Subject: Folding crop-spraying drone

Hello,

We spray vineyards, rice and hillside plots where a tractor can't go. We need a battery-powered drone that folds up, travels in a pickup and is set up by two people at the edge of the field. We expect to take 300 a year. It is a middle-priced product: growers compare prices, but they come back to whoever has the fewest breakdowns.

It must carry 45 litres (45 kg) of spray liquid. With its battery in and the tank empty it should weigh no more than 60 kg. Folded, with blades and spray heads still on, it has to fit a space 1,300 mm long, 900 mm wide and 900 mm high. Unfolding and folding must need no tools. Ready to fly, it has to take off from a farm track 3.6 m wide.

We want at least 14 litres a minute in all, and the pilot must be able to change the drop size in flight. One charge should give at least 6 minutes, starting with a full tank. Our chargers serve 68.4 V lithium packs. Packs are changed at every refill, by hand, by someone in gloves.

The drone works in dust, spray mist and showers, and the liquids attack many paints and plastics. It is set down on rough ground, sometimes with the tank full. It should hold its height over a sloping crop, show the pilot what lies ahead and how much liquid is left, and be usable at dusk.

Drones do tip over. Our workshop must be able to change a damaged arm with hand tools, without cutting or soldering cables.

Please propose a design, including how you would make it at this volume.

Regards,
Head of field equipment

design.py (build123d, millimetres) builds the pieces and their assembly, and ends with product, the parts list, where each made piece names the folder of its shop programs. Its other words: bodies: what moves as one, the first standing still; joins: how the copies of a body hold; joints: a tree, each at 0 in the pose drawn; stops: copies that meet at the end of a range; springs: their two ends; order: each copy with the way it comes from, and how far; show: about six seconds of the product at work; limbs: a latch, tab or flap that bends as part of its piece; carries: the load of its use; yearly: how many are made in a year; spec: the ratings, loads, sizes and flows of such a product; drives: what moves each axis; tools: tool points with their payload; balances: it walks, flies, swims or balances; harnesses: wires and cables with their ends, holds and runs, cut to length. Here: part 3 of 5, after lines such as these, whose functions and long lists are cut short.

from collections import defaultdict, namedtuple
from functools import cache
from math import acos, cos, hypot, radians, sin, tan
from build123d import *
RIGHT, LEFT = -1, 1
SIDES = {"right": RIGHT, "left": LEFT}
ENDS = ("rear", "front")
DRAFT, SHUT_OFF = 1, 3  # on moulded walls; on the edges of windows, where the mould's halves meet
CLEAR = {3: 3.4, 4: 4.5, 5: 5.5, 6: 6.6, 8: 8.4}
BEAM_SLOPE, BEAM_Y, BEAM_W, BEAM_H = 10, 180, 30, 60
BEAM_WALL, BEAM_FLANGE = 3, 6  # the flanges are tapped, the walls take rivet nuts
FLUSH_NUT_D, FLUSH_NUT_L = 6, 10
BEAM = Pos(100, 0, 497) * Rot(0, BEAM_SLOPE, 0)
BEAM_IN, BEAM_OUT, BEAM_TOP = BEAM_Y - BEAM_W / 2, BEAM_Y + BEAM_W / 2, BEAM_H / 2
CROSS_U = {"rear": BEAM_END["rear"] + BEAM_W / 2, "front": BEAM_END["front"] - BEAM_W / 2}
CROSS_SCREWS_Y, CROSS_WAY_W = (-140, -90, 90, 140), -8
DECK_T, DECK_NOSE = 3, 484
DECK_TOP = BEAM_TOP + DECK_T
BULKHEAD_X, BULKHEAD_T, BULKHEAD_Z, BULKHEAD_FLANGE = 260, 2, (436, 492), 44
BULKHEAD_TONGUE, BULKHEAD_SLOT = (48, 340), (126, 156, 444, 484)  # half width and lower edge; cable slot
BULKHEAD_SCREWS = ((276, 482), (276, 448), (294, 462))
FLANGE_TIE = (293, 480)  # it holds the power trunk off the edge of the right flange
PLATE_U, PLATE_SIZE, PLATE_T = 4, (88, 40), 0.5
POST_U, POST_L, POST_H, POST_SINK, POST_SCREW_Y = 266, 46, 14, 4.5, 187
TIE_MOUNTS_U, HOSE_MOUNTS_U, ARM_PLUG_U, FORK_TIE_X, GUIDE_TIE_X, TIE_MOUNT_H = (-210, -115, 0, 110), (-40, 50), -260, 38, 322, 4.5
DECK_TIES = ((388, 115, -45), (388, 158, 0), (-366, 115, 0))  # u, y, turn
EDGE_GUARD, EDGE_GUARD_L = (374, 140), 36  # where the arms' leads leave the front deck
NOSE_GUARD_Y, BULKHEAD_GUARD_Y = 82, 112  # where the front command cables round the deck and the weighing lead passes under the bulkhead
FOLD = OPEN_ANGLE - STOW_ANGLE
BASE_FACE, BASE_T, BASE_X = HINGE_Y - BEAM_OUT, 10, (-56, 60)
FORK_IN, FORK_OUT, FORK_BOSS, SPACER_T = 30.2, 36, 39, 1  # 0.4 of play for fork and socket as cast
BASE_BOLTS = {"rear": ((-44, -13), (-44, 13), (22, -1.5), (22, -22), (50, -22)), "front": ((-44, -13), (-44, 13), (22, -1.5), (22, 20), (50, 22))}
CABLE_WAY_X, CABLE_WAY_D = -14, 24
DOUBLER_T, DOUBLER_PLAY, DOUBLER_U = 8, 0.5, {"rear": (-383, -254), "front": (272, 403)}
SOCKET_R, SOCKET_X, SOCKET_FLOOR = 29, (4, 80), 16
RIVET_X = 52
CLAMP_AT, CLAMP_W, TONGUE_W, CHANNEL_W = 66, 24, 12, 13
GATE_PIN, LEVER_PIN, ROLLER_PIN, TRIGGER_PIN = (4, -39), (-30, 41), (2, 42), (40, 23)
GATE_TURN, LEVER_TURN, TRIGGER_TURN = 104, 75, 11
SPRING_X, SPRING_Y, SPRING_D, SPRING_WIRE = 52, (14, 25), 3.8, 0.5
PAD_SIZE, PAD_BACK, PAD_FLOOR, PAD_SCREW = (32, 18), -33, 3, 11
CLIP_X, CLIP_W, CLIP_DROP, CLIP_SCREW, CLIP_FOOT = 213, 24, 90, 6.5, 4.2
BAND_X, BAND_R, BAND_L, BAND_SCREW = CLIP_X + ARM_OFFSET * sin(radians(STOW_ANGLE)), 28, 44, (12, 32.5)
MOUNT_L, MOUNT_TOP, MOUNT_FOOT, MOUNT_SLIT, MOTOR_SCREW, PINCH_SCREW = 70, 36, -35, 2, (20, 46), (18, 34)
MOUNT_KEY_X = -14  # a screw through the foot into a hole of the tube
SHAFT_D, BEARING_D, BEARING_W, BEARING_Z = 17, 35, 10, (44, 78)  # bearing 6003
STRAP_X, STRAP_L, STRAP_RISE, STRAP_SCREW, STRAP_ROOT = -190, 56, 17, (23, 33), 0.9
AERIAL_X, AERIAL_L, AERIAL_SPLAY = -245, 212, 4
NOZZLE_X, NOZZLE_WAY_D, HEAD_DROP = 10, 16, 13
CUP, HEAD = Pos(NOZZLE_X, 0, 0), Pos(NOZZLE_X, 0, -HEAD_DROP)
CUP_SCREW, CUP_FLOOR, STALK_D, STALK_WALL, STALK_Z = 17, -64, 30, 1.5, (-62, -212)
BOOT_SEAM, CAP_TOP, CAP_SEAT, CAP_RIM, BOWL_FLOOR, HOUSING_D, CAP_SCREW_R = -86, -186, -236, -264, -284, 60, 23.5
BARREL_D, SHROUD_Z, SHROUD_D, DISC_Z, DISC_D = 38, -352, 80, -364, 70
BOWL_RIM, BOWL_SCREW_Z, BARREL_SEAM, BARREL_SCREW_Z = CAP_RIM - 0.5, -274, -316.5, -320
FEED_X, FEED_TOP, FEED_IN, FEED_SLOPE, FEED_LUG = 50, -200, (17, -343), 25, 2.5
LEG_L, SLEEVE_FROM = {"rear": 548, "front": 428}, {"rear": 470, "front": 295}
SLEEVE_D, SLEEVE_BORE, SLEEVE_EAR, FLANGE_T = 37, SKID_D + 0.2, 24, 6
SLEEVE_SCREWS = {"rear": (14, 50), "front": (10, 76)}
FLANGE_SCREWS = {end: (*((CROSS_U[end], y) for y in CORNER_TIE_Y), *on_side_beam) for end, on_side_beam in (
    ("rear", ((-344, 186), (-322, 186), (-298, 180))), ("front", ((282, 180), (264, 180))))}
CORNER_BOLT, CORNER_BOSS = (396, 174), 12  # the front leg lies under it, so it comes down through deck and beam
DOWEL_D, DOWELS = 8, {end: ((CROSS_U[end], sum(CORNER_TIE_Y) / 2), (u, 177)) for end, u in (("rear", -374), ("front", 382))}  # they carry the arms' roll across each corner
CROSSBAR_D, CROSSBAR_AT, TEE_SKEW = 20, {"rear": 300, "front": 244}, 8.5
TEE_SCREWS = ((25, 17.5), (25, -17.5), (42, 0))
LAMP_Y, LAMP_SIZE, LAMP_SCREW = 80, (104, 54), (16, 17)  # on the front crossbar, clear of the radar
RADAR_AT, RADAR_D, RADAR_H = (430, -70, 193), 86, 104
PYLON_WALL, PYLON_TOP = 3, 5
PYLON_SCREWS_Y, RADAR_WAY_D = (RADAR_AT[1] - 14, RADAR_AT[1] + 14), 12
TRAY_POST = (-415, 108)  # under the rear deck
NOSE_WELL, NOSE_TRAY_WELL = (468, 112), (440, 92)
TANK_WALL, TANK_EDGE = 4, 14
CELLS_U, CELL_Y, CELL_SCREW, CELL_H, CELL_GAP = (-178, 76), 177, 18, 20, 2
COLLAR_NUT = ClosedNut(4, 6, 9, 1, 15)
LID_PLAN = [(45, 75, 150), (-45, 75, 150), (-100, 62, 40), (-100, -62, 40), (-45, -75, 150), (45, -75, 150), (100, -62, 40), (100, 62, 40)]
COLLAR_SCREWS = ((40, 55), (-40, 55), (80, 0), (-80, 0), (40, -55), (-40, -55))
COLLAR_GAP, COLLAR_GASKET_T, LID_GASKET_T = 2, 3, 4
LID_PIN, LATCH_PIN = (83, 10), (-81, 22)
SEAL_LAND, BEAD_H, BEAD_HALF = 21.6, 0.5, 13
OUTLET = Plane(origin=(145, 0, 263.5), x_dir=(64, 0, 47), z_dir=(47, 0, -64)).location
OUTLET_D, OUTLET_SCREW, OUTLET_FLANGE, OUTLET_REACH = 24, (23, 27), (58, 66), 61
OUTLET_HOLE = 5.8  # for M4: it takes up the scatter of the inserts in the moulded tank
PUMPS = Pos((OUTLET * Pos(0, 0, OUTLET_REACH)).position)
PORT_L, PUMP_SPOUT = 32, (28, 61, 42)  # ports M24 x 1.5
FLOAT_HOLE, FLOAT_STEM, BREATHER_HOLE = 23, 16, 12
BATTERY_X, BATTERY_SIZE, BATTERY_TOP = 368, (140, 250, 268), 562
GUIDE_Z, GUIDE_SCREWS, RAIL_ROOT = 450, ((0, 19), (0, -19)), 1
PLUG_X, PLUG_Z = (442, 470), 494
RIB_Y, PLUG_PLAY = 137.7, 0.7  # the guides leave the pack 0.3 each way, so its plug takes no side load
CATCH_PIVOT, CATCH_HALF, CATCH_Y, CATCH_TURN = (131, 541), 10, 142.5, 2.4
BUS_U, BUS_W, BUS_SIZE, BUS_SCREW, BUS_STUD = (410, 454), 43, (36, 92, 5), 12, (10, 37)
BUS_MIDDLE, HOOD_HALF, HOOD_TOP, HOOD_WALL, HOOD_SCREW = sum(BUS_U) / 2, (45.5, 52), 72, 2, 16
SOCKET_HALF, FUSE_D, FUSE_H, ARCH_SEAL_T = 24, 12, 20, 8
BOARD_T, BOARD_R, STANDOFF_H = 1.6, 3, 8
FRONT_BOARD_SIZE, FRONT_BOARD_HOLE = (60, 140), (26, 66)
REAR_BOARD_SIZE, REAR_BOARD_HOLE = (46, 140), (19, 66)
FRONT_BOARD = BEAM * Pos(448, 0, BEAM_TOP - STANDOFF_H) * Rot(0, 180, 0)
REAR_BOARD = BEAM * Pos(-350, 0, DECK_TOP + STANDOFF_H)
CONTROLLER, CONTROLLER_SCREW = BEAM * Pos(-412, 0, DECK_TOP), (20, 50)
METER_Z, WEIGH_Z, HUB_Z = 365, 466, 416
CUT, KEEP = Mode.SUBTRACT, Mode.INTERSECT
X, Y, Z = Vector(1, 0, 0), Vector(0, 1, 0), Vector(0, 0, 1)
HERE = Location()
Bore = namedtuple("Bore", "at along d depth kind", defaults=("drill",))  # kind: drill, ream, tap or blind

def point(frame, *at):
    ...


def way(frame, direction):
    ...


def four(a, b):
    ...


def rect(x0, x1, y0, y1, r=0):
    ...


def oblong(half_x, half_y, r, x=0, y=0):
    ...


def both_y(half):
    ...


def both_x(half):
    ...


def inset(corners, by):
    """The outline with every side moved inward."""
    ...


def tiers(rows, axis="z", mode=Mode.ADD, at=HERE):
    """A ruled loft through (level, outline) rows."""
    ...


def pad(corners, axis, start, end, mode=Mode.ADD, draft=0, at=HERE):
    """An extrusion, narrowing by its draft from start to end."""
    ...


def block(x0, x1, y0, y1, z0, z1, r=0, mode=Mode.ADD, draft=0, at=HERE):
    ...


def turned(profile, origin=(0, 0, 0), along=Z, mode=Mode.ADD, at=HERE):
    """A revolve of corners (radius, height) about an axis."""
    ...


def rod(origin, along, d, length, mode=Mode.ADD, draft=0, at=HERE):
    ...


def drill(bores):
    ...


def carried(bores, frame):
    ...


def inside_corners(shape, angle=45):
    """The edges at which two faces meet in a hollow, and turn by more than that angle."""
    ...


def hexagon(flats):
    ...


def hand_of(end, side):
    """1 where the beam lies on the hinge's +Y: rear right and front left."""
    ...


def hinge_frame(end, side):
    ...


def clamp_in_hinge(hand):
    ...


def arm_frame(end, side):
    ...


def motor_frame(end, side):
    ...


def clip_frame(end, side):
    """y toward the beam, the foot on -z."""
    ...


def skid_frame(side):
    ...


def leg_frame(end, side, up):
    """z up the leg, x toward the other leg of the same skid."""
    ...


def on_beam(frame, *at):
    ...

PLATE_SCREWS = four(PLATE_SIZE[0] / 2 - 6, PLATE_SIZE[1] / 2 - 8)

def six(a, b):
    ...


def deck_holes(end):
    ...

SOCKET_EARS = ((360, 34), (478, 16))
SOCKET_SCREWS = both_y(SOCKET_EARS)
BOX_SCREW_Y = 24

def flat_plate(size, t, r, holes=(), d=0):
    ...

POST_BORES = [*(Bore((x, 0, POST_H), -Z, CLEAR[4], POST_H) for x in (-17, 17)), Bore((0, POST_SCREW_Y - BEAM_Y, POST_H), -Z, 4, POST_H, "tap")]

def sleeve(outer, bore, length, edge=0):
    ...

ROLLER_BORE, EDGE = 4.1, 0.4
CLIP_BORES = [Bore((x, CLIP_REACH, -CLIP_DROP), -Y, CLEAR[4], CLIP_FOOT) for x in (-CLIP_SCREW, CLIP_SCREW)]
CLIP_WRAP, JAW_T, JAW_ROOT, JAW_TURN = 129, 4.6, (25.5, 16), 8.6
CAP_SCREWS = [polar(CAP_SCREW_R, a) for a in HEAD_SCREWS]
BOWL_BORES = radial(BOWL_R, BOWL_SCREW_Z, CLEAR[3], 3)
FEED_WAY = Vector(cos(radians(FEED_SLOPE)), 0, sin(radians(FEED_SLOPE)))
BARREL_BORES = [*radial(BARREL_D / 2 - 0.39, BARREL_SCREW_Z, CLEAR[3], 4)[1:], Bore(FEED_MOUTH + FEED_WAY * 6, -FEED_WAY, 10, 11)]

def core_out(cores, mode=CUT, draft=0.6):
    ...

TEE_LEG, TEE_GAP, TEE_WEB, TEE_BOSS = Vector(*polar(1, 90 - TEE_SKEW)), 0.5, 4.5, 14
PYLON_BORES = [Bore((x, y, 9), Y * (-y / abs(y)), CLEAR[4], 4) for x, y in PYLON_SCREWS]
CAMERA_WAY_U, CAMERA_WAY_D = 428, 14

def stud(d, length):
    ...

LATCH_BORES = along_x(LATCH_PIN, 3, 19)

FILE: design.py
def make_collar_gasket():
    with BuildPart() as gasket:
        pad(inset(LID_PLAN, 11), "z", 0, COLLAR_GASKET_T)
        pad(inset(LID_PLAN, 31), "z", 0, COLLAR_GASKET_T, CUT)
        with Locations(*COLLAR_SCREWS):
            Hole(COLLAR_NUT.flange_d / 2)
    return gasket.part


HOOK_GROOVE = [(LATCH_PIN[0] + y, z) for y, z in ((-2.2, 0.1), (-1.5, -BEAD_H - 0.1), (-0.5, -BEAD_H - 0.1), (0.2, 0.1))]


def make_lid_latch(drilled=True):
    y = LATCH_PIN[0] - 3
    with BuildPart() as latch:
        pad(both_x([(41, -16, 3), (41, 25, 3), (14.3, 25), (14.3, 9, 1)]), "y", y, y - 3, draft=DRAFT)
        tiers([(y, rect(-34, 34, -3.6, 0)), (y + 4, rect(-33.9, 33.9, -3.5, -0.05)), (y + 13.5, rect(-33.7, 33.7, -3.3, -1.5))], "y")  # hook, whose ramp draws the lid down 3.5
        pad(HOOK_GROOVE, "x", -BEAD_HALF - 1, BEAD_HALF + 1, CUT)
        pad(rect(-39, 39, -15.5, -13), "y", y - 2, y - 7, draft=DRAFT)  # finger lip
        for k in (-1, 1):
            pad(rect(k * 14.4, k * 18.4, 17.5, 24.9), "y", y, y + 7, draft=DRAFT)
            pad(rect(k * 14.6, k * 17, -13, 24), "y", y - 2, y - 5.5, draft=DRAFT)
        if drilled:
            drill(LATCH_BORES)
    return latch.part


def make_filler_strainer():
    with BuildPart() as basket:
        pad(inset(LID_PLAN, 29.6), "z", 3, 5)
        pad(oblong(64, 34, 14), "z", 3, -70, draft=5)
        pad(oblong(62.5, 32.5, 12.5), "z", 5, -68.5, CUT, 5)
        with Locations((0, 0, -42)), GridLocations(10, 0, 9, 1):
            Box(5, 90, 60, mode=CUT)
    return basket.part


OUTLET_GASKET_T, OUTLET_GAP, OUTLET_FLANGE_T = 2, 1.7, 4


def make_outlet_gasket():
    with BuildPart() as gasket:
        add(flat_plate(OUTLET_FLANGE, OUTLET_GASKET_T, 6, four(*OUTLET_SCREW), OUTLET_HOLE))
        Hole(OUTLET_D / 2)
    return gasket.part


PORTS, MANIFOLD_FILLET = (Y, -Y, X), 1.5
PORT_BORES = [Bore(port * PORT_L, -port, 24, 12, "tap") for port in PORTS]  # M24 x 1.5
MANIFOLD_FLANGE = PUMPS.inverse() * OUTLET * Pos(0, 0, OUTLET_GAP)
PORT_CORES = [Bore(port * PORT_L, -port, 22.4, depth) for port, depth in zip(PORTS, (PORT_L, PORT_L, 19))]
NECK_X, _, NECK_Z = MANIFOLD_FLANGE.position
DRAIN_THROAT, NECK_CORE = Bore(X * PORT_L, -X, 19, PORT_L - NECK_X - 1), Bore((NECK_X, 0, NECK_Z + 10), -Z, 20.5, NECK_Z + 19.5)


def make_manifold(drilled=True):
    half_x, half_y = (v / 2 for v in OUTLET_FLANGE)
    lean = tan(radians(0.55))
    edge_t = OUTLET_FLANGE_T - lean * (half_y - OUTLET_SCREW[1])
    with BuildPart() as manifold:
        pad([(-half_y, 0), (half_y, 0), (half_y, edge_t), (0, edge_t + lean * half_y, 150), (-half_y, edge_t)], "x", -half_x - 1, half_x + 1, at=MANIFOLD_FLANGE)
        pad(both_x([(half_x, -half_y, 6), (half_x + lean * half_y, 0), (half_x, half_y, 6)]), "z", 0, 2 * OUTLET_FLANGE_T, KEEP, at=MANIFOLD_FLANGE)
        turned([(0, -12.8), (12.8, -12.6, 5), (12.8, NECK_CORE.at[2]), (0, NECK_CORE.at[2])], (NECK_X, 0, 0))
        split(bisect_by=Plane(MANIFOLD_FLANGE))
        fillet(inside_corners(manifold.part), MANIFOLD_FILLET)
        with BuildPart() as cross:
            turned([(0, -PORT_L), (14.9, -PORT_L), (15.4, 0, 100), (14.9, PORT_L), (0, PORT_L)], along=Y)
            rod((0, 0, 0), -X, 23.5, -NECK_X)
            rod((0, 0, 0), X, 29.8, PORT_L)
            fillet(inside_corners(cross.part, 10), MANIFOLD_FILLET)
        core_out([NECK_CORE], draft=DRAFT)
        fillet(inside_corners(manifold.part, 30), MANIFOLD_FILLET)
        core_out([*PORT_CORES, DRAIN_THROAT], draft=DRAFT)
        if drilled:
            drill(PORT_BORES + FLANGE_BORES)
    return manifold.part


FLANGE_BORES = carried([Bore((*p, 0), Z, OUTLET_HOLE, OUTLET_FLANGE_T + 1) for p in four(*OUTLET_SCREW)], MANIFOLD_FLANGE)


def grip_ribs(r, z0, z1, count):
    with Locations((0, 0, (z0 + z1) / 2)), PolarLocations(r, count):
        Box(3, 3, z1 - z0)


def make_drain_cap():
    with BuildPart() as cap:
        turned([(8, -10), (12, -10), (12, 0), (22, 0), (29, 4), (29, 26, 3), (0, 28), (0, 20), (8, 20)])
        grip_ribs(29, 5, 23, 24)
    return cap.part


def pump(side):
    """z runs outward from the manifold's port; the spout stands on x and points up."""
    x, y, high = PUMP_SPOUT
    with BuildPart() as body:
        turned([(9, -10), (12, -10), (12, 0), (23, 0), (23, 14), (20, 14), (20, 18), (37, 18, 5), (37, 46, 5), (28, 48), (28, 60), (26, 62), (26, 98, 3), (0, 98), (0, 80), (4.05, 80), (4.05, 40), (31, 40), (31, 24), (9, 24)])
        grip_ribs(23, 2, 13, 16)
        grip_ribs(25.5, 76, 95, 16)
        rod((x, 0, y - PORT_L), Y * -side, 15, high)
        turned(rect(0, 31, 24, 40), mode=CUT)
        drill([Bore((x, 0, y - PORT_L), Y * -side, 8, high)])
    return body.part


def make_right_pump():
    return pump(RIGHT)


def make_left_pump():
    return pump(LEFT)


def make_pump_impeller():
    with BuildPart() as impeller:
        turned([(0, 28), (4, 28), (4, 36), (22, 36), (22, 38), (4, 38), (4, 80), (0, 80)])
        with Locations((0, 0, 31)), PolarLocations(14, 6):
            Box(14, 1.5, 10, rotation=(0, 0, 25))
    return impeller.part


def make_level_switch():
    with BuildPart() as switch:
        turned([(0, 12), (5, 12), (7, 4), (14, 4), (14, 2), (FLOAT_STEM / 2, 2), (FLOAT_STEM / 2, -10), (4, -12), (4, -22), (7.5, -24), (7.5, -56), (0, -56)])
    return switch.part

def wall_seal(hole):
    """The outside of a rubber bush that is squeezed in the tank's wall and has a barb behind it."""
    r = hole / 2
    return [(r + 3, 2), (r + 3, 0), (r + 0.4, 0), (r + 0.4, -TANK_WALL - 0.3), (r + 1, -TANK_WALL - 0.8), (r - 0.5, -9)]


def make_switch_seal():
    with BuildPart() as seal:
        turned([(FLOAT_STEM / 2 - 0.3, 2), *wall_seal(FLOAT_HOLE), (FLOAT_STEM / 2 - 0.3, -9)])
    return seal.part


def make_breather_valve():  # it lets air in as the pumps draw, and no liquid out
    with BuildPart() as valve:
        turned([(3, 2), *wall_seal(BREATHER_HOLE), (0, -20), (0, -17), (3, -9)])
    return valve.part


def make_load_cell():
    """Its hub hangs in a diaphragm, clear of the beam; the tank's screw clamps the hub alone."""
    with BuildPart() as cell:
        add(flat_plate((46, 24), 4, 4, [(-CELL_SCREW, 0), (CELL_SCREW, 0)], CLEAR[4]))
        pad(oblong(13, 12, 5), "z", 4, 12, draft=4)
        rod((0, 0, 0), Z, 19, 10.5, CUT)
        turned([(0, CELL_GAP), (6, CELL_GAP), (6, CELL_H - 6), (13, CELL_H - 3), (13, CELL_H, 1), (0, CELL_H)])
        Hole(CLEAR[6] / 2)
    return cell.part


def closed_nut_bores(nut):
    start = TANK_WALL + 1.5
    return [Bore((0, 0, nut.flange_t), -Z, nut.thread + 0.3, nut.flange_t + start), Bore((0, 0, -start), -Z, nut.thread, nut.length - start - 2, "tap")]


def closed_rivet_nut(size):  # without the bulge that setting raises
    with BuildPart() as nut:
        turned([(0, size.flange_t), (size.flange_d / 2, size.flange_t), (size.flange_d / 2, 0), (size.d / 2, 0), (size.d / 2, -size.length, 1), (0, -size.length)])
        drill(closed_nut_bores(size))
    return nut.part


def insert_bores(size):
    return [Bore((0, 0, 0), -Z, size.thread, size.length, "tap")]


def make_insert(size):  # its knurl, 0.4 over the pocket, is drawn smooth and 0.04 over
    with BuildPart() as insert:
        rod((0, 0, 0), -Z, size.pocket_d + 0.04, size.length)
        drill(insert_bores(size))
    return insert.part


def make_collar_rivet_nut():
    return closed_rivet_nut(COLLAR_NUT)


FLUSH_NUT_BORES = [Bore((0, 0, 0), -Z, 4.3, 4), Bore((0, 0, -4), -Z, 4, FLUSH_NUT_L - 4, "tap")]


def make_flush_rivet_nut():  # without its thin rim and its bulge
    with BuildPart() as nut:
        stud(FLUSH_NUT_D, FLUSH_NUT_L)
        drill(FLUSH_NUT_BORES)
    return nut.part


BOX_BORES = [Bore((0, k * BOX_SCREW_Y, 0), Z, 4, 8, "tap") for k in (-1, 1)]
METER_IN, METER_OUT = (-36, 50, 24), (20, 64, 24)
BOX_HALF, BOX_PORTS, BOX_PORT_Z = 40, (-18, 0, 16), 19
HUB_POWER_PORTS = ((RIGHT, 0), (LEFT, 0), (RIGHT, 1))  # 68 V on M12 4-pin plugs, rated 250 V, with one pin order; the M8 sockets carry 12 V at most


def make_flow_meter():  # x up, z away from the bulkhead
    with BuildPart() as meter:
        pad(oblong(28, 58, 12), "z", 0, 32)
        for k in (-1, 1):
            turned([(0, 32), (24, 32), (24, 37), (20, 39), (0, 39)], (0, k * 28, 0))
            rod((METER_IN[0], k * METER_IN[1], METER_IN[2]), X, 15, 24)
            rod((METER_OUT[0], k * METER_OUT[1], METER_OUT[2]), Y * -k, 15, 16)
            drill([Bore((METER_IN[0], k * METER_IN[1], METER_IN[2]), X, 8, METER_OUT[0] - METER_IN[0] + 5)])
            drill([Bore((METER_OUT[0], k * METER_OUT[1], METER_OUT[2]), Y * -k, 7.6, METER_OUT[1] - METER_IN[1])])
        drill(BOX_BORES)
    return meter.part


def junction_box(large=()):
    with BuildPart() as box:
        pad(oblong(25, BOX_HALF - 5, 5), "z", 0, 28)
        for side in SIDES.values():
            for port, x in enumerate(BOX_PORTS):  # M12 and M8 sockets
                rod((x, 0, BOX_PORT_Z), Y * -side, 13 if (side, port) in large else 10, BOX_HALF)
        drill(BOX_BORES)
    return box.part


def make_weighing_box():
    return junction_box()


def make_payload_hub():
    return junction_box(HUB_POWER_PORTS)


# ---------------------------------------------------------------- battery and electrics
CATCHES = [Pos(BATTERY_X, 0, 0) * Rot(0, 0, turn) for turn in (180, 0)]


def make_battery_catch():
    """A sprung bell crank in each side of the pack: its hook lies 4.5 under the guide until the hand on the handle squeezes its bar."""
    with BuildPart() as catch:
        pad([(6, 538, 2), (6, 544), (136.5, 544, 2), (136.5, GUIDE_Z - 29), (CATCH_Y, GUIDE_Z - 29), (CATCH_Y, GUIDE_Z - 32), (135, 405), (128, 405), (128, 538, 2)], "x", -CATCH_HALF, CATCH_HALF)
        rod((-12.8, *CATCH_PIVOT), X, 4, 25.6)
    return catch.part


def make_battery():
    (length, width, high), top = BATTERY_SIZE, BATTERY_TOP
    with BuildPart() as pack:
        pad(oblong(length / 2, width / 2, 14, BATTERY_X), "z", top - high, top)
        chamfer([e for f in pack.faces().filter_by(Axis.Z) for e in f.edges()], 6)
        with BuildPart() as ribs:  # with their shoulders, tapered to find the guides
            pad([(BATTERY_X + x, GUIDE_Z + z) for x, z in both_x([(14, -42), (19.7, -32), (19.7, 23), (30, 23), (30, 45), (16, 55), (16, 102)])], "y", -RIB_Y, RIB_Y)
            chamfer(ribs.faces().filter_by(Axis.Y).edges(), RAIL_ROOT)
            pad(both_x([(RIB_Y - 6, GUIDE_Z - 42), (RIB_Y, GUIDE_Z - 32), (RIB_Y, top)]), "x", BATTERY_X - 31, BATTERY_X + 31, KEEP)
        pad(oblong(40, 62, 10, BATTERY_X), "z", top - 50, top, CUT)
        pad(oblong(11, 6, 4, BATTERY_X, top - 6), "y", -64, 64)  # handle
        for place in CATCHES:
            pad([(55, 536), (55, 548), (139, 548), (139, 402), (121, 402), (121, 536)], "x", -CATCH_HALF - 0.2, CATCH_HALF + 0.2, CUT, at=place)
            rod((-13, *CATCH_PIVOT), X, 4.1, 26, CUT, at=place)
        block(BATTERY_X + length / 2 - 8, PLUG_X[1], -34, 34, PLUG_Z, PLUG_Z + 36, 4)
        block(PLUG_X[0] + 7, PLUG_X[1] - 7, -20, 20, PLUG_Z - 9, PLUG_Z, 2)
        block(PLUG_X[0] + 7, PLUG_X[1] - 7, -20, 20, PLUG_Z - 9, PLUG_Z - 12, 2, draft=25)
        with Locations(*[(BATTERY_X + x, k * width / 2, top - 34) for x in (-48, -36, -24, 24, 36, 48) for k in (-1, 1)]):
            Box(6, 5, 36, mode=CUT)
    return pack.part


SOCKET_TERMINALS = [Bore((u, k * BUS_SCREW, BUS_W), -Z, 6, 9, "tap") for u in BUS_U for k in (-1, 1)]
HOOD_BORES = [Bore((BUS_MIDDLE, k * HOOD_SCREW, HOOD_TOP - HOOD_WALL), -Z, 3, 8, "tap") for k in (-1, 1)]


def make_battery_socket():
    level = BEAM.inverse()
    with BuildPart() as socket:
        block(*PLUG_X, -26, 26, 440, PLUG_Z, 3, at=level)
        pad(inset(rect(PLUG_X[0] + 7, PLUG_X[1] - 7, -20, 20, 2), -PLUG_PLAY), "z", PLUG_Z - 13, PLUG_Z, CUT, at=level)
        split(bisect_by=Plane.XY.offset(DECK_TOP))
        block(360, BUS_U[1] + 18, -SOCKET_HALF, SOCKET_HALF, DECK_TOP, BUS_W, 3)
        pad(both_x([(SOCKET_HALF, BUS_W), (SOCKET_HALF, HOOD_TOP - HOOD_WALL), (4, HOOD_TOP - HOOD_WALL), (4, 60, 2)]), "x", BUS_MIDDLE - 3.5, BUS_MIDDLE + 3.5)  # barrier between the poles
        for u, y in SOCKET_EARS:
            block(u - 9, u + 6, -y - 5.5, y + 5.5, DECK_TOP, DECK_TOP + 4, 4)
        drill([*SOCKET_TERMINALS, *HOOD_BORES, *(Bore((u, y, DECK_TOP), Z, CLEAR[4], 4) for u, y in SOCKET_SCREWS)])
        drill([Bore((u, 0, BUS_W), -Z, 6, 4) for u in BUS_U])  # room for the tips of the feed's screw and stud
    return socket.part


BUS_BORES = [Bore((x, y, BUS_SIZE[2]), -Z, 5, BUS_SIZE[2], "tap") for x, y in (*four(*BUS_STUD), (0, 0))]


def make_bus_plate(drilled=True):
    with BuildPart() as plate:
        add(flat_plate(BUS_SIZE[:2], BUS_SIZE[2], 4, [(0, -BUS_SCREW), (0, BUS_SCREW)], CLEAR[6]))
        if drilled:
            drill(BUS_BORES)
    return plate.part


def make_feed_fuse():
    with BuildPart() as fuse:
        turned([(0, 0), (FUSE_D / 2, 0), (FUSE_D / 2, FUSE_H, 1), (0, FUSE_H)])
        stud(5, BUS_SIZE[2] - 0.5)
    return fuse.part


def hood_skin(wall):
    with BuildPart() as skin:
        pad(inset(oblong(*HOOD_HALF, 5, BUS_MIDDLE), wall), "z", DECK_TOP, HOOD_TOP - wall, draft=DRAFT)
        fillet(skin.faces().sort_by(Axis.Z)[-1].edges(), 3 - wall)
    return skin.part


def hood_notches(mode):
    """For the socket, the arms' leads and the feed."""
    notch = lambda middle, half, top, r=0: [(middle + y, w, r * (w == top)) for y, w in both_x([(half + (top - BEAM_TOP) * tan(radians(SHUT_OFF)), BEAM_TOP), (half, top)])]
    pad(notch(0, SOCKET_HALF + 0.3, BUS_W + 0.2), "x", 380, 485, mode)
    pad(notch(0, 6, 60, 3), "x", BUS_U[1], 485, mode)
    for u in BUS_U:
        for k in (-1, 1):
            pad(notch(u + k * BUS_STUD[0], 4.8, 57, 3), "y", -60, 60, mode)


def make_bus_hood():
    with BuildPart() as hood:
        add(hood_skin(0))
        add(hood_skin(HOOD_WALL), mode=CUT)
        for k in (-1, 1):  # the barrier goes on to the ends
            block(BUS_MIDDLE - 1, BUS_MIDDLE + 1, k * (SOCKET_HALF + 1), k * (HOOD_HALF[1] - 1.2), HOOD_TOP - HOOD_WALL, DECK_TOP + 2, draft=0.6)
        fillet(inside_corners(hood.part), 0.8)
        hood_notches(CUT)
        drill([Bore(b.at, Z, CLEAR[3], HOOD_WALL) for b in HOOD_BORES])
    return hood.part


def make_arch_seal():
    """It shuts the cover's arch round the socket. Drawn flat: x is y, y is w."""
    with BuildPart() as seal:
        pad(both_x([(SOCKET_HALF, BUS_W), (SOCKET_HALF, DECK_TOP), (30.2, DECK_TOP), (28.4, BUS_W + 4.5, 1)]), "z", 0, ARCH_SEAL_T)
    return seal.part


def make_power_board():
    return flat_plate(FRONT_BOARD_SIZE, BOARD_T, BOARD_R, six(*FRONT_BOARD_HOLE), 3.2)


def make_signal_board():
    return flat_plate(REAR_BOARD_SIZE, BOARD_T, BOARD_R, six(*REAR_BOARD_HOLE), 3.2)


CONTROLLER_HALF, CONTROLLER_PORT_Z = 44, 15


def make_flight_controller():
    with BuildPart() as unit:
        add(flat_plate((52, 110), 3, 5, four(*CONTROLLER_SCREW), CLEAR[3]))
        pad(oblong(26, CONTROLLER_HALF, 3), "z", 3, 22)
        with Locations((0, 0, 24)), GridLocations(0, 6, 1, 14):
            Box(46, 1.6, 4)
    return unit.part


def sleeve_grommet(d, length):
    r = d / 2
    with BuildPart() as grommet:
        turned([(r - 1.5, -length), (r - 0.3, -length), (r + 0.4, 1 - length), (r + 0.4, 0), (r + 2.5, 0), (r + 2.5, 2, 1), (r - 1.5, 2, 1.4)])
    return grommet.part


def make_grommet():
    """It lines both walls of a beam."""
    return sleeve_grommet(CABLE_WAY_D, BEAM_W)


def make_wall_grommet():
    return sleeve_grommet(CABLE_WAY_D, 5)


def make_radar_grommet():
    return sleeve_grommet(RADAR_WAY_D, 12)


def make_nozzle_grommet():
    return sleeve_grommet(NOZZLE_WAY_D, 9)


def make_camera_grommet():
    return sleeve_grommet(CAMERA_WAY_D, 4)


def make_slot_grommet():
    slot = oblong((BULKHEAD_SLOT[1] - BULKHEAD_SLOT[0]) / 2, (BULKHEAD_SLOT[3] - BULKHEAD_SLOT[2]) / 2, 6)
    with BuildPart() as grommet:
        for grow, start, end in ((2.5, -1.5, 0), (0.3, 0, BULKHEAD_T), (1, BULKHEAD_T, BULKHEAD_T + 1.5)):
            pad(inset(slot, -grow), "x", start, end)
        pad(inset(slot, 1.5), "x", -2, BULKHEAD_T + 2, CUT)
    return grommet.part


def make_edge_guard():
    with BuildPart() as strip:
        pad([(0, 0), (4, 0), (4, 1.5), (-1.5, 1.5, 2), (-1.5, -8), (0, -8)], "y", -EDGE_GUARD_L / 2, EDGE_GUARD_L / 2)
    return strip.part


def make_tie_mount():
    with BuildPart() as mount:
        block(-9.5, 9.5, -9.5, 9.5, 0, 1.5, 2)
        block(-4, 4, -4, 4, 1.5, TIE_MOUNT_H)
        block(-2.5, 2.5, -4, 4, 1.5, 3.2, mode=CUT)
    return mount.part


def make_standoff():
    with BuildPart() as spacer:
        pad(hexagon(5.5), "z", 0, STANDOFF_H)
        stud(3, DECK_T)
        drill(STANDOFF_BORES)
    return spacer.part


STANDOFF_BORES = [Bore((0, 0, STANDOFF_H), -Z, 3, 6, "tap")]

# ---------------------------------------------------------------- standard parts
# Screws are A2-70. Each one that has no lock nut is set with threadlocker in a metal thread or insert
PITCH = {3: 0.5, 4: 0.7, 5: 0.8, 6: 1, 8: 1.25, 10: 0.75, 14: 1.5, 24: 1.5}
CAP_HEAD = {3: (5.5, 3, 2.5), 4: (7, 4, 3), 5: (8.5, 5, 4), 6: (10, 6, 5), 8: (13, 8, 6)}  # ISO 4762: diameter, height, key
BUTTON_HEAD = {3: (5.7, 1.65, 2), 4: (7.6, 2.2, 2.5), 5: (9.5, 2.75, 3), 8: (14, 4.4, 5)}  # ISO 7380
NUT = {3: (5.5, 4), 4: (7, 5), 10: (16, 5)}  # across flats, height
WASHER = {4: (9, 4.3, 0.8), 5: (10, 5.3, 1), 8: (16, 8.4, 1.6)}  # ISO 7089


def make_screw(d, length):
    head, high, key = CAP_HEAD[d]
    with BuildPart() as screw:
        turned([(0, -length), (d * 0.38, -length), (d / 2, d * 0.12 - length), (d / 2, 0), (head / 2, 0), (head / 2, high * 0.9), (head * 0.45, high), (0, high)])
        pad(hexagon(key), "z", high * 0.45, high, CUT)
    return screw.part


def make_button_screw(d, length):
    head, high, key = BUTTON_HEAD[d]
    with BuildPart() as screw:
        turned([(0, -length), (d * 0.38, -length), (d / 2, d * 0.12 - length), (d / 2, 0), (head / 2, 0), (head / 2, high * 0.2), (head * 0.4, high * 0.65), (head * 0.24, high), (0, high)])
        pad(hexagon(key), "z", high * 0.35, high, CUT)
    return screw.part


def make_tapping_screw(length):
    with BuildPart() as screw:
        turned([(0, -length), (0.3, -length), (1.45, 2.3 - length), (1.45, 0), (2.75, 0), (2.75, 1.4), (1.8, 2.4), (0, 2.4)])
        for a in (0, 90):
            block(-1.4, 1.4, -0.35, 0.35, 1.1, 2.4, mode=CUT, at=Rot(0, 0, a))
    return screw.part


def make_nut(d):
    with BuildPart() as nut:
        pad(hexagon(NUT[d][0]), "z", 0, NUT[d][1])
        Hole(d / 2)
    return nut.part


def make_washer(d):
    return sleeve(*WASHER[d])


def make_dowel():
    return sleeve(DOWEL_D, 0, BEAM_FLANGE + FLANGE_T, EDGE)


def make_knurled_pin(d, length):  # the knurl is a plain collar
    with BuildPart() as pin:
        turned([(0, 0), (0.4 * d, 0), (d / 2, d / 10), (d / 2, length - 3.5), (d / 2 + 0.05, length - 3.2), (d / 2 + 0.05, length), (0, length)])
    return pin.part


def make_headed_pin(d, length):
    with BuildPart() as pin:
        add(make_knurled_pin(d, length))
        turned([(0, 0), (0.85 * d, 0), (0.85 * d, 0.15 * d), (0.5 * d, 0.4 * d), (0, 0.45 * d)], (0, 0, length))
    return pin.part


def make_wave_washer():  # it presses with about 280 N in its gap; drawn flat
    return sleeve(24, 13, 0.5)


# ---------------------------------------------------------------- where every copy sits, in the order of assembly
PLACES, BODIES = defaultdict(list), defaultdict(list, frame=[])
ORDER, JOINS, JOINTS, STOPS, DRIVES, SPRINGS, LIMBS, NAMED = [], [], [], [], [], [], [], {}
CORNERS = [(end, name, side) for end in ENDS for name, side in SIDES.items()]


def xyz(v):
    return [round(c, 4) for c in Vector(v)]


def seat(frame, at, up, x=None):
    return frame * Plane(origin=at, x_dir=x, z_dir=up).location


def copy_of(piece, place, body="frame"):
    PLACES[piece].append(place)
    BODIES[body].append(f"{piece}-{len(PLACES[piece])}")
    return BODIES[body][-1]


def step(steps, copies, comes_from=None, travel=0, **more):
    steps.append({"put": list(copies), **({"from": xyz(comes_from), "travel": travel} if travel else {}), **more})


def put(steps, piece, place, local_way=Z, travel=0, body="frame", **more):
    """One copy, brought in along one of its own axes."""
    name = copy_of(piece, place, body)
    step(steps, [name], way(place, local_way), travel, **more)
    return name


def fasten(steps, piece, frame, spots, up, body="frame", travel=40):
    """Screws, nuts or pins at these spots of a frame, all from the same side."""
    names = [copy_of(piece, seat(frame, at, up), body) for at in spots]
    step(steps, names, way(frame, Vector(up)), travel)
    return names


def rivet(steps, piece, into, frame, spots, up):
    JOINS.extend([nut, into, "crimp"] for nut in fasten(steps, piece, frame, spots, up, travel=30))


def fit(steps, name, group, comes_from=None, travel=0, **more):
    """A sub-assembly that was built aside."""
    steps.append({"group": name, "steps": group})
    step(steps, ["@" + name], comes_from, travel, **more)


def hinge(name, on, frame, at=(0, 0, 0), axis=Z, **more):
    JOINTS.append({"name": name, "type": "hinge", "on": on, "moves": name, "at": xyz(point(frame, at)), "axis": xyz(way(frame, axis)), **more})


def hinge_base_group(end, name, side):
    tag, hand, steps, lever_steps = f"{end} {name}", hand_of(end, side), [], []
    clamp = hinge_frame(end, side) * clamp_in_hinge(hand)
    outward = Z * -hand
    pin = lambda group, d, at, body, kind="Headed": fasten(group, f"{kind} pin {d}x{CLAMP_W}", clamp, [Vector(at) - outward * (CLAMP_W / 2)], outward, body, 30)[0]
    base = put(steps, "Hinge base A" if hand > 0 else "Hinge base B", hinge_frame(end, side))
    NAMED[tag, "pad"] = put(steps, "Clamp pad", seat(clamp, (PAD_BACK, 0, 0), X, Y), Z, 40)
    fasten(steps, "Button screw M3x8", clamp, [(PAD_BACK + PAD_FLOOR - 0.5, k * PAD_SCREW, 0) for k in (-1, 1)], X)
    if end == "rear":
        NAMED[name, "fork tie"] = put(steps, "Tie mount", seat(hinge_frame(end, side), (FORK_TIE_X, hand * (BASE_FACE - BASE_T), 0), Y * -hand, X), Z, 20)
        JOINS.append([NAMED[name, "fork tie"], base, "glue"])
    gate = put(steps, "Clamp gate", clamp, X, 50, f"{tag} gate")
    JOINS.append([pin(steps, 4, GATE_PIN, "frame"), base, "press"])
    lever = put(lever_steps, "Lock lever", clamp, body=f"{tag} lever")
    put(lever_steps, "Lock roller", clamp * Pos(*ROLLER_PIN, -TONGUE_W / 2), -Y, 25, f"{tag} lever")  # it turns freely on its pin
    JOINS.append([pin(lever_steps, 4, ROLLER_PIN, f"{tag} lever", "Knurled"), lever, "press"])
    spring = put(lever_steps, "Trigger spring", seat(clamp, (SPRING_X, SPRING_Y[0], 0), Y), -Z, 20, f"{tag} lever")
    trigger = put(lever_steps, "Trigger", clamp, -Y, 30, f"{tag} trigger")
    JOINS.append([pin(lever_steps, 3, TRIGGER_PIN, f"{tag} lever"), lever, "press"])
    fit(steps, f"{tag} lock lever", lever_steps, path=[xyz(way(clamp, X * 3)), xyz(way(clamp, Y * 60))])
    JOINS.append([pin(steps, 4, LEVER_PIN, f"{tag} lever"), lever, "press"])
    hinge(f"{tag} lever", "frame", clamp, LEVER_PIN, range=[0, LEVER_TURN], after={f"{tag} trigger": TRIGGER_TURN}, holds_by=[trigger, gate])
    hinge(f"{tag} trigger", f"{tag} lever", clamp, TRIGGER_PIN, range=[0, TRIGGER_TURN])
    hinge(f"{tag} gate", "frame", clamp, GATE_PIN, -Z, range=[0, GATE_TURN], after={f"{tag} trigger": TRIGGER_TURN, f"{tag} lever": LEVER_TURN}, holds_by="hand")
    STOPS.append({"joint": f"{tag} trigger", "at": 0, "between": [trigger, lever]})
    SPRINGS.append({"copy": spring, "from": [f"{tag} trigger", xyz(point(clamp, SPRING_X, SPRING_Y[0], 0))], "to": [f"{tag} lever", xyz(point(clamp, SPRING_X, SPRING_Y[1], 0))]})
    return steps


def side_frame_group(name, side):
    steps, out = [], Y * side
    beam = NAMED[name, "beam"] = put(steps, f"{name.title()} beam", BEAM)
    for end in ENDS:
        frame = hinge_frame(end, side)
        put(steps, f"{end.title()} hinge doubler", seat(BEAM, (0, side * (BEAM_OUT - BEAM_WALL - DOUBLER_T / 2) + DOUBLER_T / 2, 0), -Y, X), X if end == "front" else -X, 140)
        u, w = on_beam(frame, CABLE_WAY_X, 0, 0)
        NAMED[f"{end} {name}", "grommet"] = put(steps, "Grommet", seat(BEAM, (u, side * BEAM_IN, w), -out), Z, 40)  # it also keeps the doubler in place for the screws
        JOINS.append([NAMED[f"{end} {name}", "grommet"], beam, "press"])
        fit(steps, f"{end} {name} hinge", hinge_base_group(end, name, side), out, 40)
        fasten(steps, "Screw M6x20", BEAM, [(u, side * (BEAM_OUT - BEAM_WALL - DOUBLER_T), w) for u, w in (on_beam(frame, x, 0, z) for x, z in BASE_BOLTS[end])], -out, travel=50)
        rivet(steps, "Flush rivet nut", beam, clip_frame(end, side), [b.at for b in CLIP_BORES], -Y)
    inner_nuts = (*BULKHEAD_SCREWS, *((BATTERY_X + x, GUIDE_Z + z) for x, z in GUIDE_SCREWS))
    rivet(steps, "Flush rivet nut", beam, HERE, [(x, side * BEAM_IN, z) for x, z in inner_nuts], -out)
    for key, spots, up in (("ties", [(u, side * BEAM_IN, -12) for u in TIE_MOUNTS_U], -out), ("upper ties", [(u, side * BEAM_IN, 12) for u in TIE_MOUNTS_U], -out),
                           ("plug tie", [(ARM_PLUG_U, side * BEAM_IN, -12)], -out), ("hose ties", [(u, side * (BEAM_Y + 3), -BEAM_TOP) for u in HOSE_MOUNTS_U], -Z)):
        NAMED[name, key] = [copy_of("Tie mount", seat(BEAM, at, up, X)) for at in spots]
        step(steps, NAMED[name, key], way(BEAM, up), 20)
        JOINS.extend([mount, beam, "glue"] for mount in NAMED[name, key])
    NAMED[name, "guide tie"] = put(steps, "Tie mount", seat(HERE, (GUIDE_TIE_X, side * BEAM_IN, GUIDE_Z + 3), -out, X), Z, 20)
    JOINS.append([NAMED[name, "guide tie"], beam, "glue"])
    if side == RIGHT:
        plate = seat(BEAM, (PLATE_U, -BEAM_OUT, 0), out, X)
        put(steps, "Data plate", plate, Z, 20)
        fasten(steps, "Button screw M3x4", plate, [(*p, PLATE_T) for p in PLATE_SCREWS], Z)
    return steps


def build_frame():
    fit(ORDER, "right side frame", side_frame_group("right", RIGHT))
    for end in ENDS:
        put(ORDER, "Crossbeam", BEAM * Pos(CROSS_U[end], 0, 0), Y, 30)
    for k, y in four(1, RADAR_AT[1]):
        JOINS.append([put(ORDER, "Wall grommet", seat(BEAM, (CROSS_U["front"] + k * BEAM_W / 2, y, CROSS_WAY_W), X * k), Z, 20), "Crossbeam-2", "press"])
    fit(ORDER, "left side frame", side_frame_group("left", LEFT), Y, 30)
    for end in ENDS:
        put(ORDER, f"{end.title()} deck", BEAM * Pos(0, 0, BEAM_TOP), Z, 60)
        fasten(ORDER, "Screw M5x8", BEAM, [(*p, DECK_TOP) for p in deck_holes(end)], Z)
    for p in both_y([TRAY_POST]):
        put(ORDER, "Tray post", BEAM * Pos(*p), -Z, 30)
        fasten(ORDER, "Screw M5x12", BEAM, [(*p, DECK_TOP)], Z)
    rivet(ORDER, "Flush rivet nut", "Front deck-1", BEAM, [(*p, DECK_TOP) for p in SOCKET_SCREWS + both_y([NOSE_WELL])], Z)
    rivet(ORDER, "Flush rivet nut", "Front deck-1", BEAM, [(*p, BEAM_TOP) for p in both_y([NOSE_TRAY_WELL])], -Z)
    for name, side in SIDES.items():
        NAMED[name, "deck ties"] = [put(ORDER, "Tie mount", BEAM * Pos(u, side * y, DECK_TOP) * Rot(0, 0, side * turn), Z, 20) for u, y, turn in DECK_TIES]
        JOINS.extend([mount, "Front deck-1" if u > 0 else "Rear deck-1", "glue"] for mount, (u, *_) in zip(NAMED[name, "deck ties"], DECK_TIES))
        for edge in (Pos(EDGE_GUARD[0], side * EDGE_GUARD[1], DECK_TOP), Pos(DECK_NOSE, side * NOSE_GUARD_Y, DECK_TOP) * Rot(0, 0, 180)):
            JOINS.append([put(ORDER, "Edge guard", BEAM * edge, Z, 20), "Front deck-1", "glue"])
    wall = []
    put(wall, "Bulkhead", Pos(BULKHEAD_X, 0, 0))
    for side in SIDES.values():
        JOINS.append([put(wall, "Slot grommet", Pos(BULKHEAD_X, side * sum(BULKHEAD_SLOT[:2]) / 2, sum(BULKHEAD_SLOT[2:]) / 2), -X, 20), "Bulkhead-1", "press"])
    JOINS.append([put(wall, "Edge guard", seat(HERE, (BULKHEAD_X, RIGHT * BULKHEAD_GUARD_Y, BULKHEAD_Z[0]), -X, Z), Z, 20), "Bulkhead-1", "glue"])
    NAMED["flange tie"] = put(wall, "Tie mount", seat(HERE, (FLANGE_TIE[0], RIGHT * (BEAM_IN - BULKHEAD_T), FLANGE_TIE[1]), Y, X), Z, 20)
    JOINS.append([NAMED["flange tie"], "Bulkhead-1", "glue"])
    for piece, z, face in (("Flow meter", METER_Z, -1), ("Weighing box", WEIGH_Z, -1), ("Payload hub", HUB_Z, 1)):
        NAMED[piece] = seat(HERE, (BULKHEAD_X + BULKHEAD_T * (face > 0), 0, z), X * face, Z)
        put(wall, piece, NAMED[piece], Z, 50)
        fasten(wall, "Button screw M4x8", NAMED[piece], [(0, k * BOX_SCREW_Y, -BULKHEAD_T) for k in (-1, 1)], -Z)
    fit(ORDER, "bulkhead", wall, Z, 200)
    for name, side in SIDES.items():
        fasten(ORDER, "Screw M4x12", HERE, [(x, side * (BEAM_IN - BULKHEAD_T), z) for x, z in BULKHEAD_SCREWS], Y * -side)
        guide = seat(HERE, (BATTERY_X, side * BEAM_IN, GUIDE_Z), Y * -side, X * side)
        put(ORDER, "Battery guide", guide, Z, 30)
        fasten(ORDER, "Screw M4x12", guide, [(*p, 3) for p in GUIDE_SCREWS], Z)
        post = BEAM * Pos(POST_U, side * BEAM_Y, BEAM_TOP) * Rot(0, 0, 90 - 90 * side)
        put(ORDER, "Cover post", post, Z, 30)
        fasten(ORDER, "Screw M4x16", post, [(b.at[0], 0, POST_H - POST_SINK) for b in POST_BORES[:2]], Z)
        for end, u in zip(ENDS, CELLS_U):
            cell = BEAM * Pos(u, side * CELL_Y, BEAM_TOP)
            NAMED[f"{end} {name}", "cell"] = put(ORDER, "Load cell", cell, Z, 30)
            fasten(ORDER, "Screw M4x8", cell, [(k * CELL_SCREW, 0, 4) for k in (-1, 1)], Z)


def build_landing_gear():
    for name, side in SIDES.items():
        steps = []
        skid = NAMED[name, "skid"] = put(steps, "Skid", skid_frame(side))
        for end in ENDS:
            sleeve_frame, out = leg_frame(end, side, SLEEVE_FROM[end]), side if end == "rear" else -side
            JOINS.append([put(steps, f"{end.title()} {name} leg socket", sleeve_frame, Z, 150), skid, "clamp"])
            fasten(steps, "Screw M4x12", sleeve_frame, [(SLEEVE_EAR, 6 * out, z) for z in SLEEVE_SCREWS[end]], Y * out)
        for k, end in enumerate(ENDS, 1):
            dowels = fasten(ORDER, "Dowel 8x12", BEAM, [(u, side * y, BEAM_FLANGE - BEAM_TOP) for u, y in DOWELS[end]], -Z)
            JOINS.extend([dowel, beam, "press"] for dowel, beam in zip(dowels, (f"Crossbeam-{k}", NAMED[name, "beam"])))
        fit(ORDER, f"{name} skid", steps, way(BEAM, -Z), 80)
        fasten(ORDER, "Screw M6x12", BEAM, [(u, side * y, -BEAM_TOP - FLANGE_T) for end in ENDS for u, y in FLANGE_SCREWS[end]], -Z)
        fasten(ORDER, "Screw M6x75", BEAM, [(CORNER_BOLT[0], side * CORNER_BOLT[1], DECK_TOP)], Z, travel=90)
    for end in ENDS:
        leg = leg_frame(end, LEFT, CROSSBAR_AT[end])
        square = Y.cross(way(leg, Z)).normalized()
        put(ORDER, f"{end.title()} crossbar", seat(HERE, (leg.position.X, 0, leg.position.Z), square, Y.cross(square)), Z, 40)
        for name, side in SIDES.items():
            for face in (-1, 1):
                half = seat(HERE, leg_frame(end, side, CROSSBAR_AT[end]).position, square * face, Y * -side)
                tee = put(ORDER, "Tee half A" if way(half, Y).Z > 0 else "Tee half B", half, Z, 30)
                JOINS.append([tee, NAMED[name, "skid"], "clamp"])
            fasten(ORDER, "Screw M4x16", half, [(*p, TEE_WEB) for p in TEE_SCREWS[:2]], Z)
            fasten(ORDER, "Screw M4x35", half, [(*TEE_SCREWS[2], TEE_BOSS)], Z)
            fasten(ORDER, "Lock nut M4", half, [(*p, -z) for p, z in zip(TEE_SCREWS, (TEE_WEB, TEE_WEB, TEE_BOSS))], -Z, travel=20)
    bar = leg_frame("front", LEFT, CROSSBAR_AT["front"]).position
    lamp = NAMED["Lamp"] = seat(HERE, (bar.X, LAMP_Y, bar.Z), X, -Y)
    JOINS.extend([put(ORDER, piece, lamp, local_way, 40), "Front crossbar-1", "clamp"] for piece, local_way in (("Lamp", Z), ("Lamp strap", -Z)))
    fasten(ORDER, "Screw M3x12", lamp, [(*p, -4) for p in four(*LAMP_SCREW)], -Z)
    put(ORDER, "Radar pylon", Pos(RADAR_AT), -Z, 30)
    fasten(ORDER, "Screw M5x10", BEAM, [(CROSS_U["front"], y, -BEAM_TOP - PYLON_TOP) for y in PYLON_SCREWS_Y], -Z, travel=240)
    JOINS.append([put(ORDER, "Radar grommet", seat(BEAM, (CROSS_U["front"], RADAR_AT[1], -BEAM_TOP - PYLON_TOP), -Z), Z, 240), "Radar pylon-1", "press"])
    put(ORDER, "Radar", Pos(RADAR_AT), -Z, 30)
    for b in PYLON_BORES:
        fasten(ORDER, "Button screw M4x12", Pos(RADAR_AT), [b.at], -b.along, travel=20)


def build_electrics():
    put(ORDER, "Battery socket", BEAM, Z, 30)
    fasten(ORDER, "Screw M4x12", BEAM, [(*p, DECK_TOP + 4) for p in SOCKET_SCREWS], Z)
    for pole, u in zip(("plus", "minus"), BUS_U):
        bus = BEAM * Pos(u, 0, BUS_W)
        put(ORDER, "Bus plate", bus, Z, 30)
        fasten(ORDER, "Screw M6x12", bus, [(0, k * BUS_SCREW, BUS_SIZE[2]) for k in (-1, 1)], Z)
        NAMED[pole, "studs"] = dict(zip(four(*BUS_STUD), fasten(ORDER, "Screw M5x8", bus, [(*p, BUS_SIZE[2]) for p in four(*BUS_STUD)], Z)))
    put(ORDER, "Feed fuse", BEAM * Pos(BUS_U[0], 0, BUS_W + BUS_SIZE[2]), Z, 40)
    NAMED["feed return"] = fasten(ORDER, "Button screw M5x8", BEAM, [(BUS_U[1], 0, BUS_W + BUS_SIZE[2])], Z)[0]
    for piece, board, hole in (("Power board", FRONT_BOARD, FRONT_BOARD_HOLE), ("Signal board", REAR_BOARD, REAR_BOARD_HOLE)):
        fasten(ORDER, "Standoff", board, [(*p, -STANDOFF_H) for p in six(*hole)], Z)
        put(ORDER, piece, board, Z, 70)
        fasten(ORDER, "Screw M3x6", board, [(*p, BOARD_T) for p in six(*hole)], Z)
    put(ORDER, "Flight controller", CONTROLLER, Z, 40)
    fasten(ORDER, "Screw M3x6", CONTROLLER, [(*p, 3) for p in four(*CONTROLLER_SCREW)], Z)

def motor_group(tag, motor):
    arm, rotor_body, steps = f"{tag} arm", f"{tag} rotor", []
    stator = NAMED[tag, "stator"] = put(steps, "Motor stator", motor, body=arm)
    inner_rings = []
    for z, end in zip(BEARING_Z, (-Z, Z)):
        if inner_rings:
            put(steps, "Bearing spacer", motor * Pos(0, 0, BEARING_Z[0] + BEARING_W), Z, 50, rotor_body)
        rings = copy_of("Bearing outer ring", motor * Pos(0, 0, z), arm), copy_of("Bearing inner ring", motor * Pos(0, 0, z), rotor_body)
        step(steps, rings, way(motor, end), 30)
        JOINS.append([rings[0], stator, "press"])
        inner_rings.append(rings[1])
    rotor = put(steps, "Motor rotor", motor, Z, 70, rotor_body)
    JOINS.extend([ring, rotor, "press"] for ring in inner_rings)
    fasten(steps, "Shaft washer", motor, [(0, 0, BEARING_Z[0])], -Z, rotor_body)
    fasten(steps, "Button screw M8x16", motor, [(0, 0, BEARING_Z[0] - 2)], -Z, rotor_body)
    NAMED[tag, "mount"] = put(steps, "Motor mount", motor, -Z, 30, arm)
    fasten(steps, "Screw M5x12", motor, [(*p, MOUNT_TOP - 5) for p in four(*MOTOR_SCREW)], -Z, arm)
    hinge(rotor_body, arm, motor, (0, 0, BEARING_Z[1]))
    DRIVES.append({"joint": rotor_body, "by": [stator, rotor], "rated": 18, "peak": 32, "speed": 15000})
    return steps


def nozzle_group(tag, motor):
    arm, disc_body, head, steps = f"{tag} arm", f"{tag} disc", motor * HEAD, []
    unit = NAMED[tag, "nozzle"] = copy_of("Nozzle motor", head, arm), copy_of("Nozzle motor shaft", head, disc_body)
    step(steps, unit)
    put(steps, "Nozzle bowl", head, -Z, 110, arm)
    put(steps, "Nozzle barrel", head, -Z, 90, arm)
    for b in BOWL_BORES[1:] + BARREL_BORES[:2]:
        fasten(steps, "Button screw M3x8", head, [b.at], -Vector(b.along), arm, 20)
    feed = []
    JOINS.append([put(feed, "Feed pipe", head, body=arm), put(feed, "Feed spout", head, -Z, 20, arm), "weld"])
    fit(steps, f"{tag} feed pipe", feed, way(head, FEED_WAY), 30)
    fasten(steps, "Button screw M3x8", head, [Vector(BOWL_BORES[0].at) - Vector(BOWL_BORES[0].along) * FEED_LUG], -Vector(BOWL_BORES[0].along), arm, 20)
    NAMED[tag, "valve"] = put(steps, "Check valve", head * Pos(FEED_X, 0, FEED_TOP), Z, 20, arm)
    put(steps, "Spray disc", head, -Z, 20, disc_body)
    fasten(steps, "Button screw M3x8", head, [(0, 0, DISC_Z)], -Z, disc_body)
    cap = put(steps, "Nozzle cap", head, Z, 100, arm)
    fasten(steps, "Screw M3x8", head, [(*p, CAP_SEAT) for p in CAP_SCREWS], Z, arm, 70)
    stalk = NAMED[tag, "stalk"] = put(steps, "Nozzle stalk", head * Pos(0, 0, STALK_Z[1]), Z, 40, arm)
    JOINS.append([put(steps, "Stalk boot", motor * CUP, Z, 40, arm), stalk, "press"])
    JOINS.extend([stalk, other, "glue"] for other in (cap, put(steps, "Nozzle cup", motor * CUP, Z, 40, arm)))
    hinge(disc_body, arm, head, (0, 0, BARREL_SCREW_Z))
    DRIVES.append({"joint": disc_body, "by": unit, "rated": 0.28, "peak": 0.5, "speed": 84000})
    return steps


def arm_group(end, name, side):
    tag, hand, steps = f"{end} {name}", hand_of(end, side), []
    arm, motor, root = f"{tag} arm", motor_frame(end, side), arm_frame(end, side) * Rot(90 - 90 * hand, 0, 0)
    tube = NAMED[tag, "tube"] = put(steps, f"{end.title()} {name} arm tube", motor, body=arm)
    band_frame = arm_frame(end, side) * Pos(BAND_X, 0, 0) * Rot(0, 0, 90 + 90 * hand)
    band = NAMED[tag, "band"] = put(steps, "Arm band", band_frame, X * hand, 240, arm)
    for piece, z, up in (("Screw M3x16", 4.5, Z), ("Lock nut M3", -5.3, -Z)):
        fasten(steps, piece, band_frame, [(k * BAND_SCREW[0], BAND_SCREW[1], z) for k in (-1, 1)], up, arm)
    clip = NAMED[tag, "clip"] = copy_of("Stow clip", clip_frame(end, side))
    step(steps, [clip], way(root, -X), 240)
    socket = NAMED[tag, "socket"] = put(steps, "Arm socket", root, -X, 80, arm)
    JOINS.extend([[band, tube, "clamp"], [socket, tube, "glue"]])
    for k in (-1, 1):
        JOINS.append([fasten(steps, "Knurled pin 3x6", root, [(RIVET_X, k * (SOCKET_R - 6.2), 0)], Y * k, arm, 15)[0], socket, "press"])
    fit(steps, f"{tag} motor", motor_group(tag, motor), way(motor, X), 90)
    fasten(steps, "Screw M5x12", motor, [(MOUNT_KEY_X, 0, MOUNT_FOOT)], -Z, arm)
    fasten(steps, "Screw M5x16", motor, [(k * PINCH_SCREW[0], PINCH_SCREW[1], -6) for k in (-1, 1)], -Z, arm)
    unit = NAMED[tag, "controller"] = copy_of("Controller case", motor, arm), copy_of("Controller heat sink", motor, arm)
    step(steps, unit, way(motor, Z), 40)
    JOINS.extend([piece, tube, "clamp"] for piece in (NAMED[tag, "mount"], unit[0], put(steps, "Controller strap", motor * Pos(STRAP_X, 0, 0), -Z, 60, arm)))
    fasten(steps, "Screw M3x12", motor, [(STRAP_X + x, y, STRAP_RISE - 4) for x, y in four(*STRAP_SCREW)], -Z, arm)
    if end == "rear":
        JOINS.append([put(steps, "Nozzle grommet", seat(motor * CUP, (0, 0, MOUNT_FOOT), -Z), Z, 20, arm), NAMED[tag, "mount"], "press"])
        fit(steps, f"{tag} nozzle", nozzle_group(tag, motor), way(motor, -Z), 30)
        for p in four(CUP_SCREW, CUP_SCREW):
            put(steps, "Screw M3x35", seat(motor * CUP, (*p, CUP_FLOOR), -Z), body=arm, path=[xyz(way(motor, Z * -40)), xyz(way(motor, Y * (3 * p[1])))])
    return steps


def released(tag):
    return {f"{tag} trigger": TRIGGER_TURN, f"{tag} lever": LEVER_TURN, f"{tag} gate": GATE_TURN, f"{tag} outer jaw": JAW_TURN, f"{tag} inner jaw": JAW_TURN}


def build_arms():
    for end, name, side in CORNERS[::-1]:
        tag, hand, frame = f"{end} {name}", hand_of(end, side), hinge_frame(end, side)
        fit(ORDER, f"{tag} arm", arm_group(end, name, side), path=[xyz(way(arm_frame(end, side), X * (36 if end == "rear" else 45))), xyz(way(frame, Y * (-200 * hand)))])
        spacers = [copy_of("Hinge spacer", seat(frame, (0, 0, k * SOCKET_R), Z * k)) for k in (-1, 1)]
        step(ORDER, spacers, way(frame, Vector(1, -hand, 0).normalized()), 70)
        put(ORDER, "Hinge pin", frame * Pos(0, 0, -FORK_BOSS), -Z, 85)
        fasten(ORDER, "Washer M8", frame, [(0, 0, FORK_BOSS)], Z)
        NAMED[tag, "pin screw"] = fasten(ORDER, "Screw M8x16", frame, [(0, 0, FORK_BOSS + WASHER[8][2])], Z)[0]
        fasten(ORDER, "Screw M4x16", clip_frame(end, side), [Vector(b.at) - Y * (CLIP_FOOT - 0.05) for b in CLIP_BORES], -Y, travel=25)
        unlocked = released(tag)
        if end == "rear":
            NAMED[tag, "aerial"] = put(ORDER, "Whip aerial", motor_frame(end, side) * Pos(AERIAL_X, 0, 0) * Rot(-hand * AERIAL_SPLAY, 0, 0), -Z, 20, f"{tag} arm")
            JOINS.append([NAMED[tag, "aerial"], NAMED[tag, "tube"], "glue"])
        else:  # the rear arm's aerial and nozzle hang in its way
            unlocked |= {**released(f"rear {name}"), f"rear {name} arm": FOLD}
        # The clip holds the arm folded; open, gate and lever clamp it against its stop
        hinge(f"{tag} arm", "frame", frame, axis=Z * -hand, range=[0, FOLD], after=unlocked, holds_by=[NAMED[tag, "clip"], NAMED[tag, "band"]])
        STOPS.append({"joint": f"{tag} arm", "at": FOLD, "between": [NAMED[tag, "socket"], NAMED[tag, "pad"]]})
        for jaw, k in (("outer", 1), ("inner", -1)):  # the clip's jaws spring apart to let the arm pass
            clip = clip_frame(end, side)
            LIMBS.append({"name": f"{tag} {jaw} jaw", "of": NAMED[tag, "clip"], "box": [[-CLIP_W, -35, min(k * JAW_ROOT[1], k * 45)], [CLIP_W, 30, max(k * JAW_ROOT[1], k * 45)]],
                          "at": xyz(point(clip, 0, JAW_ROOT[0], k * JAW_ROOT[1])), "axis": xyz(way(clip, X * -k)), "range": [0, JAW_TURN]})
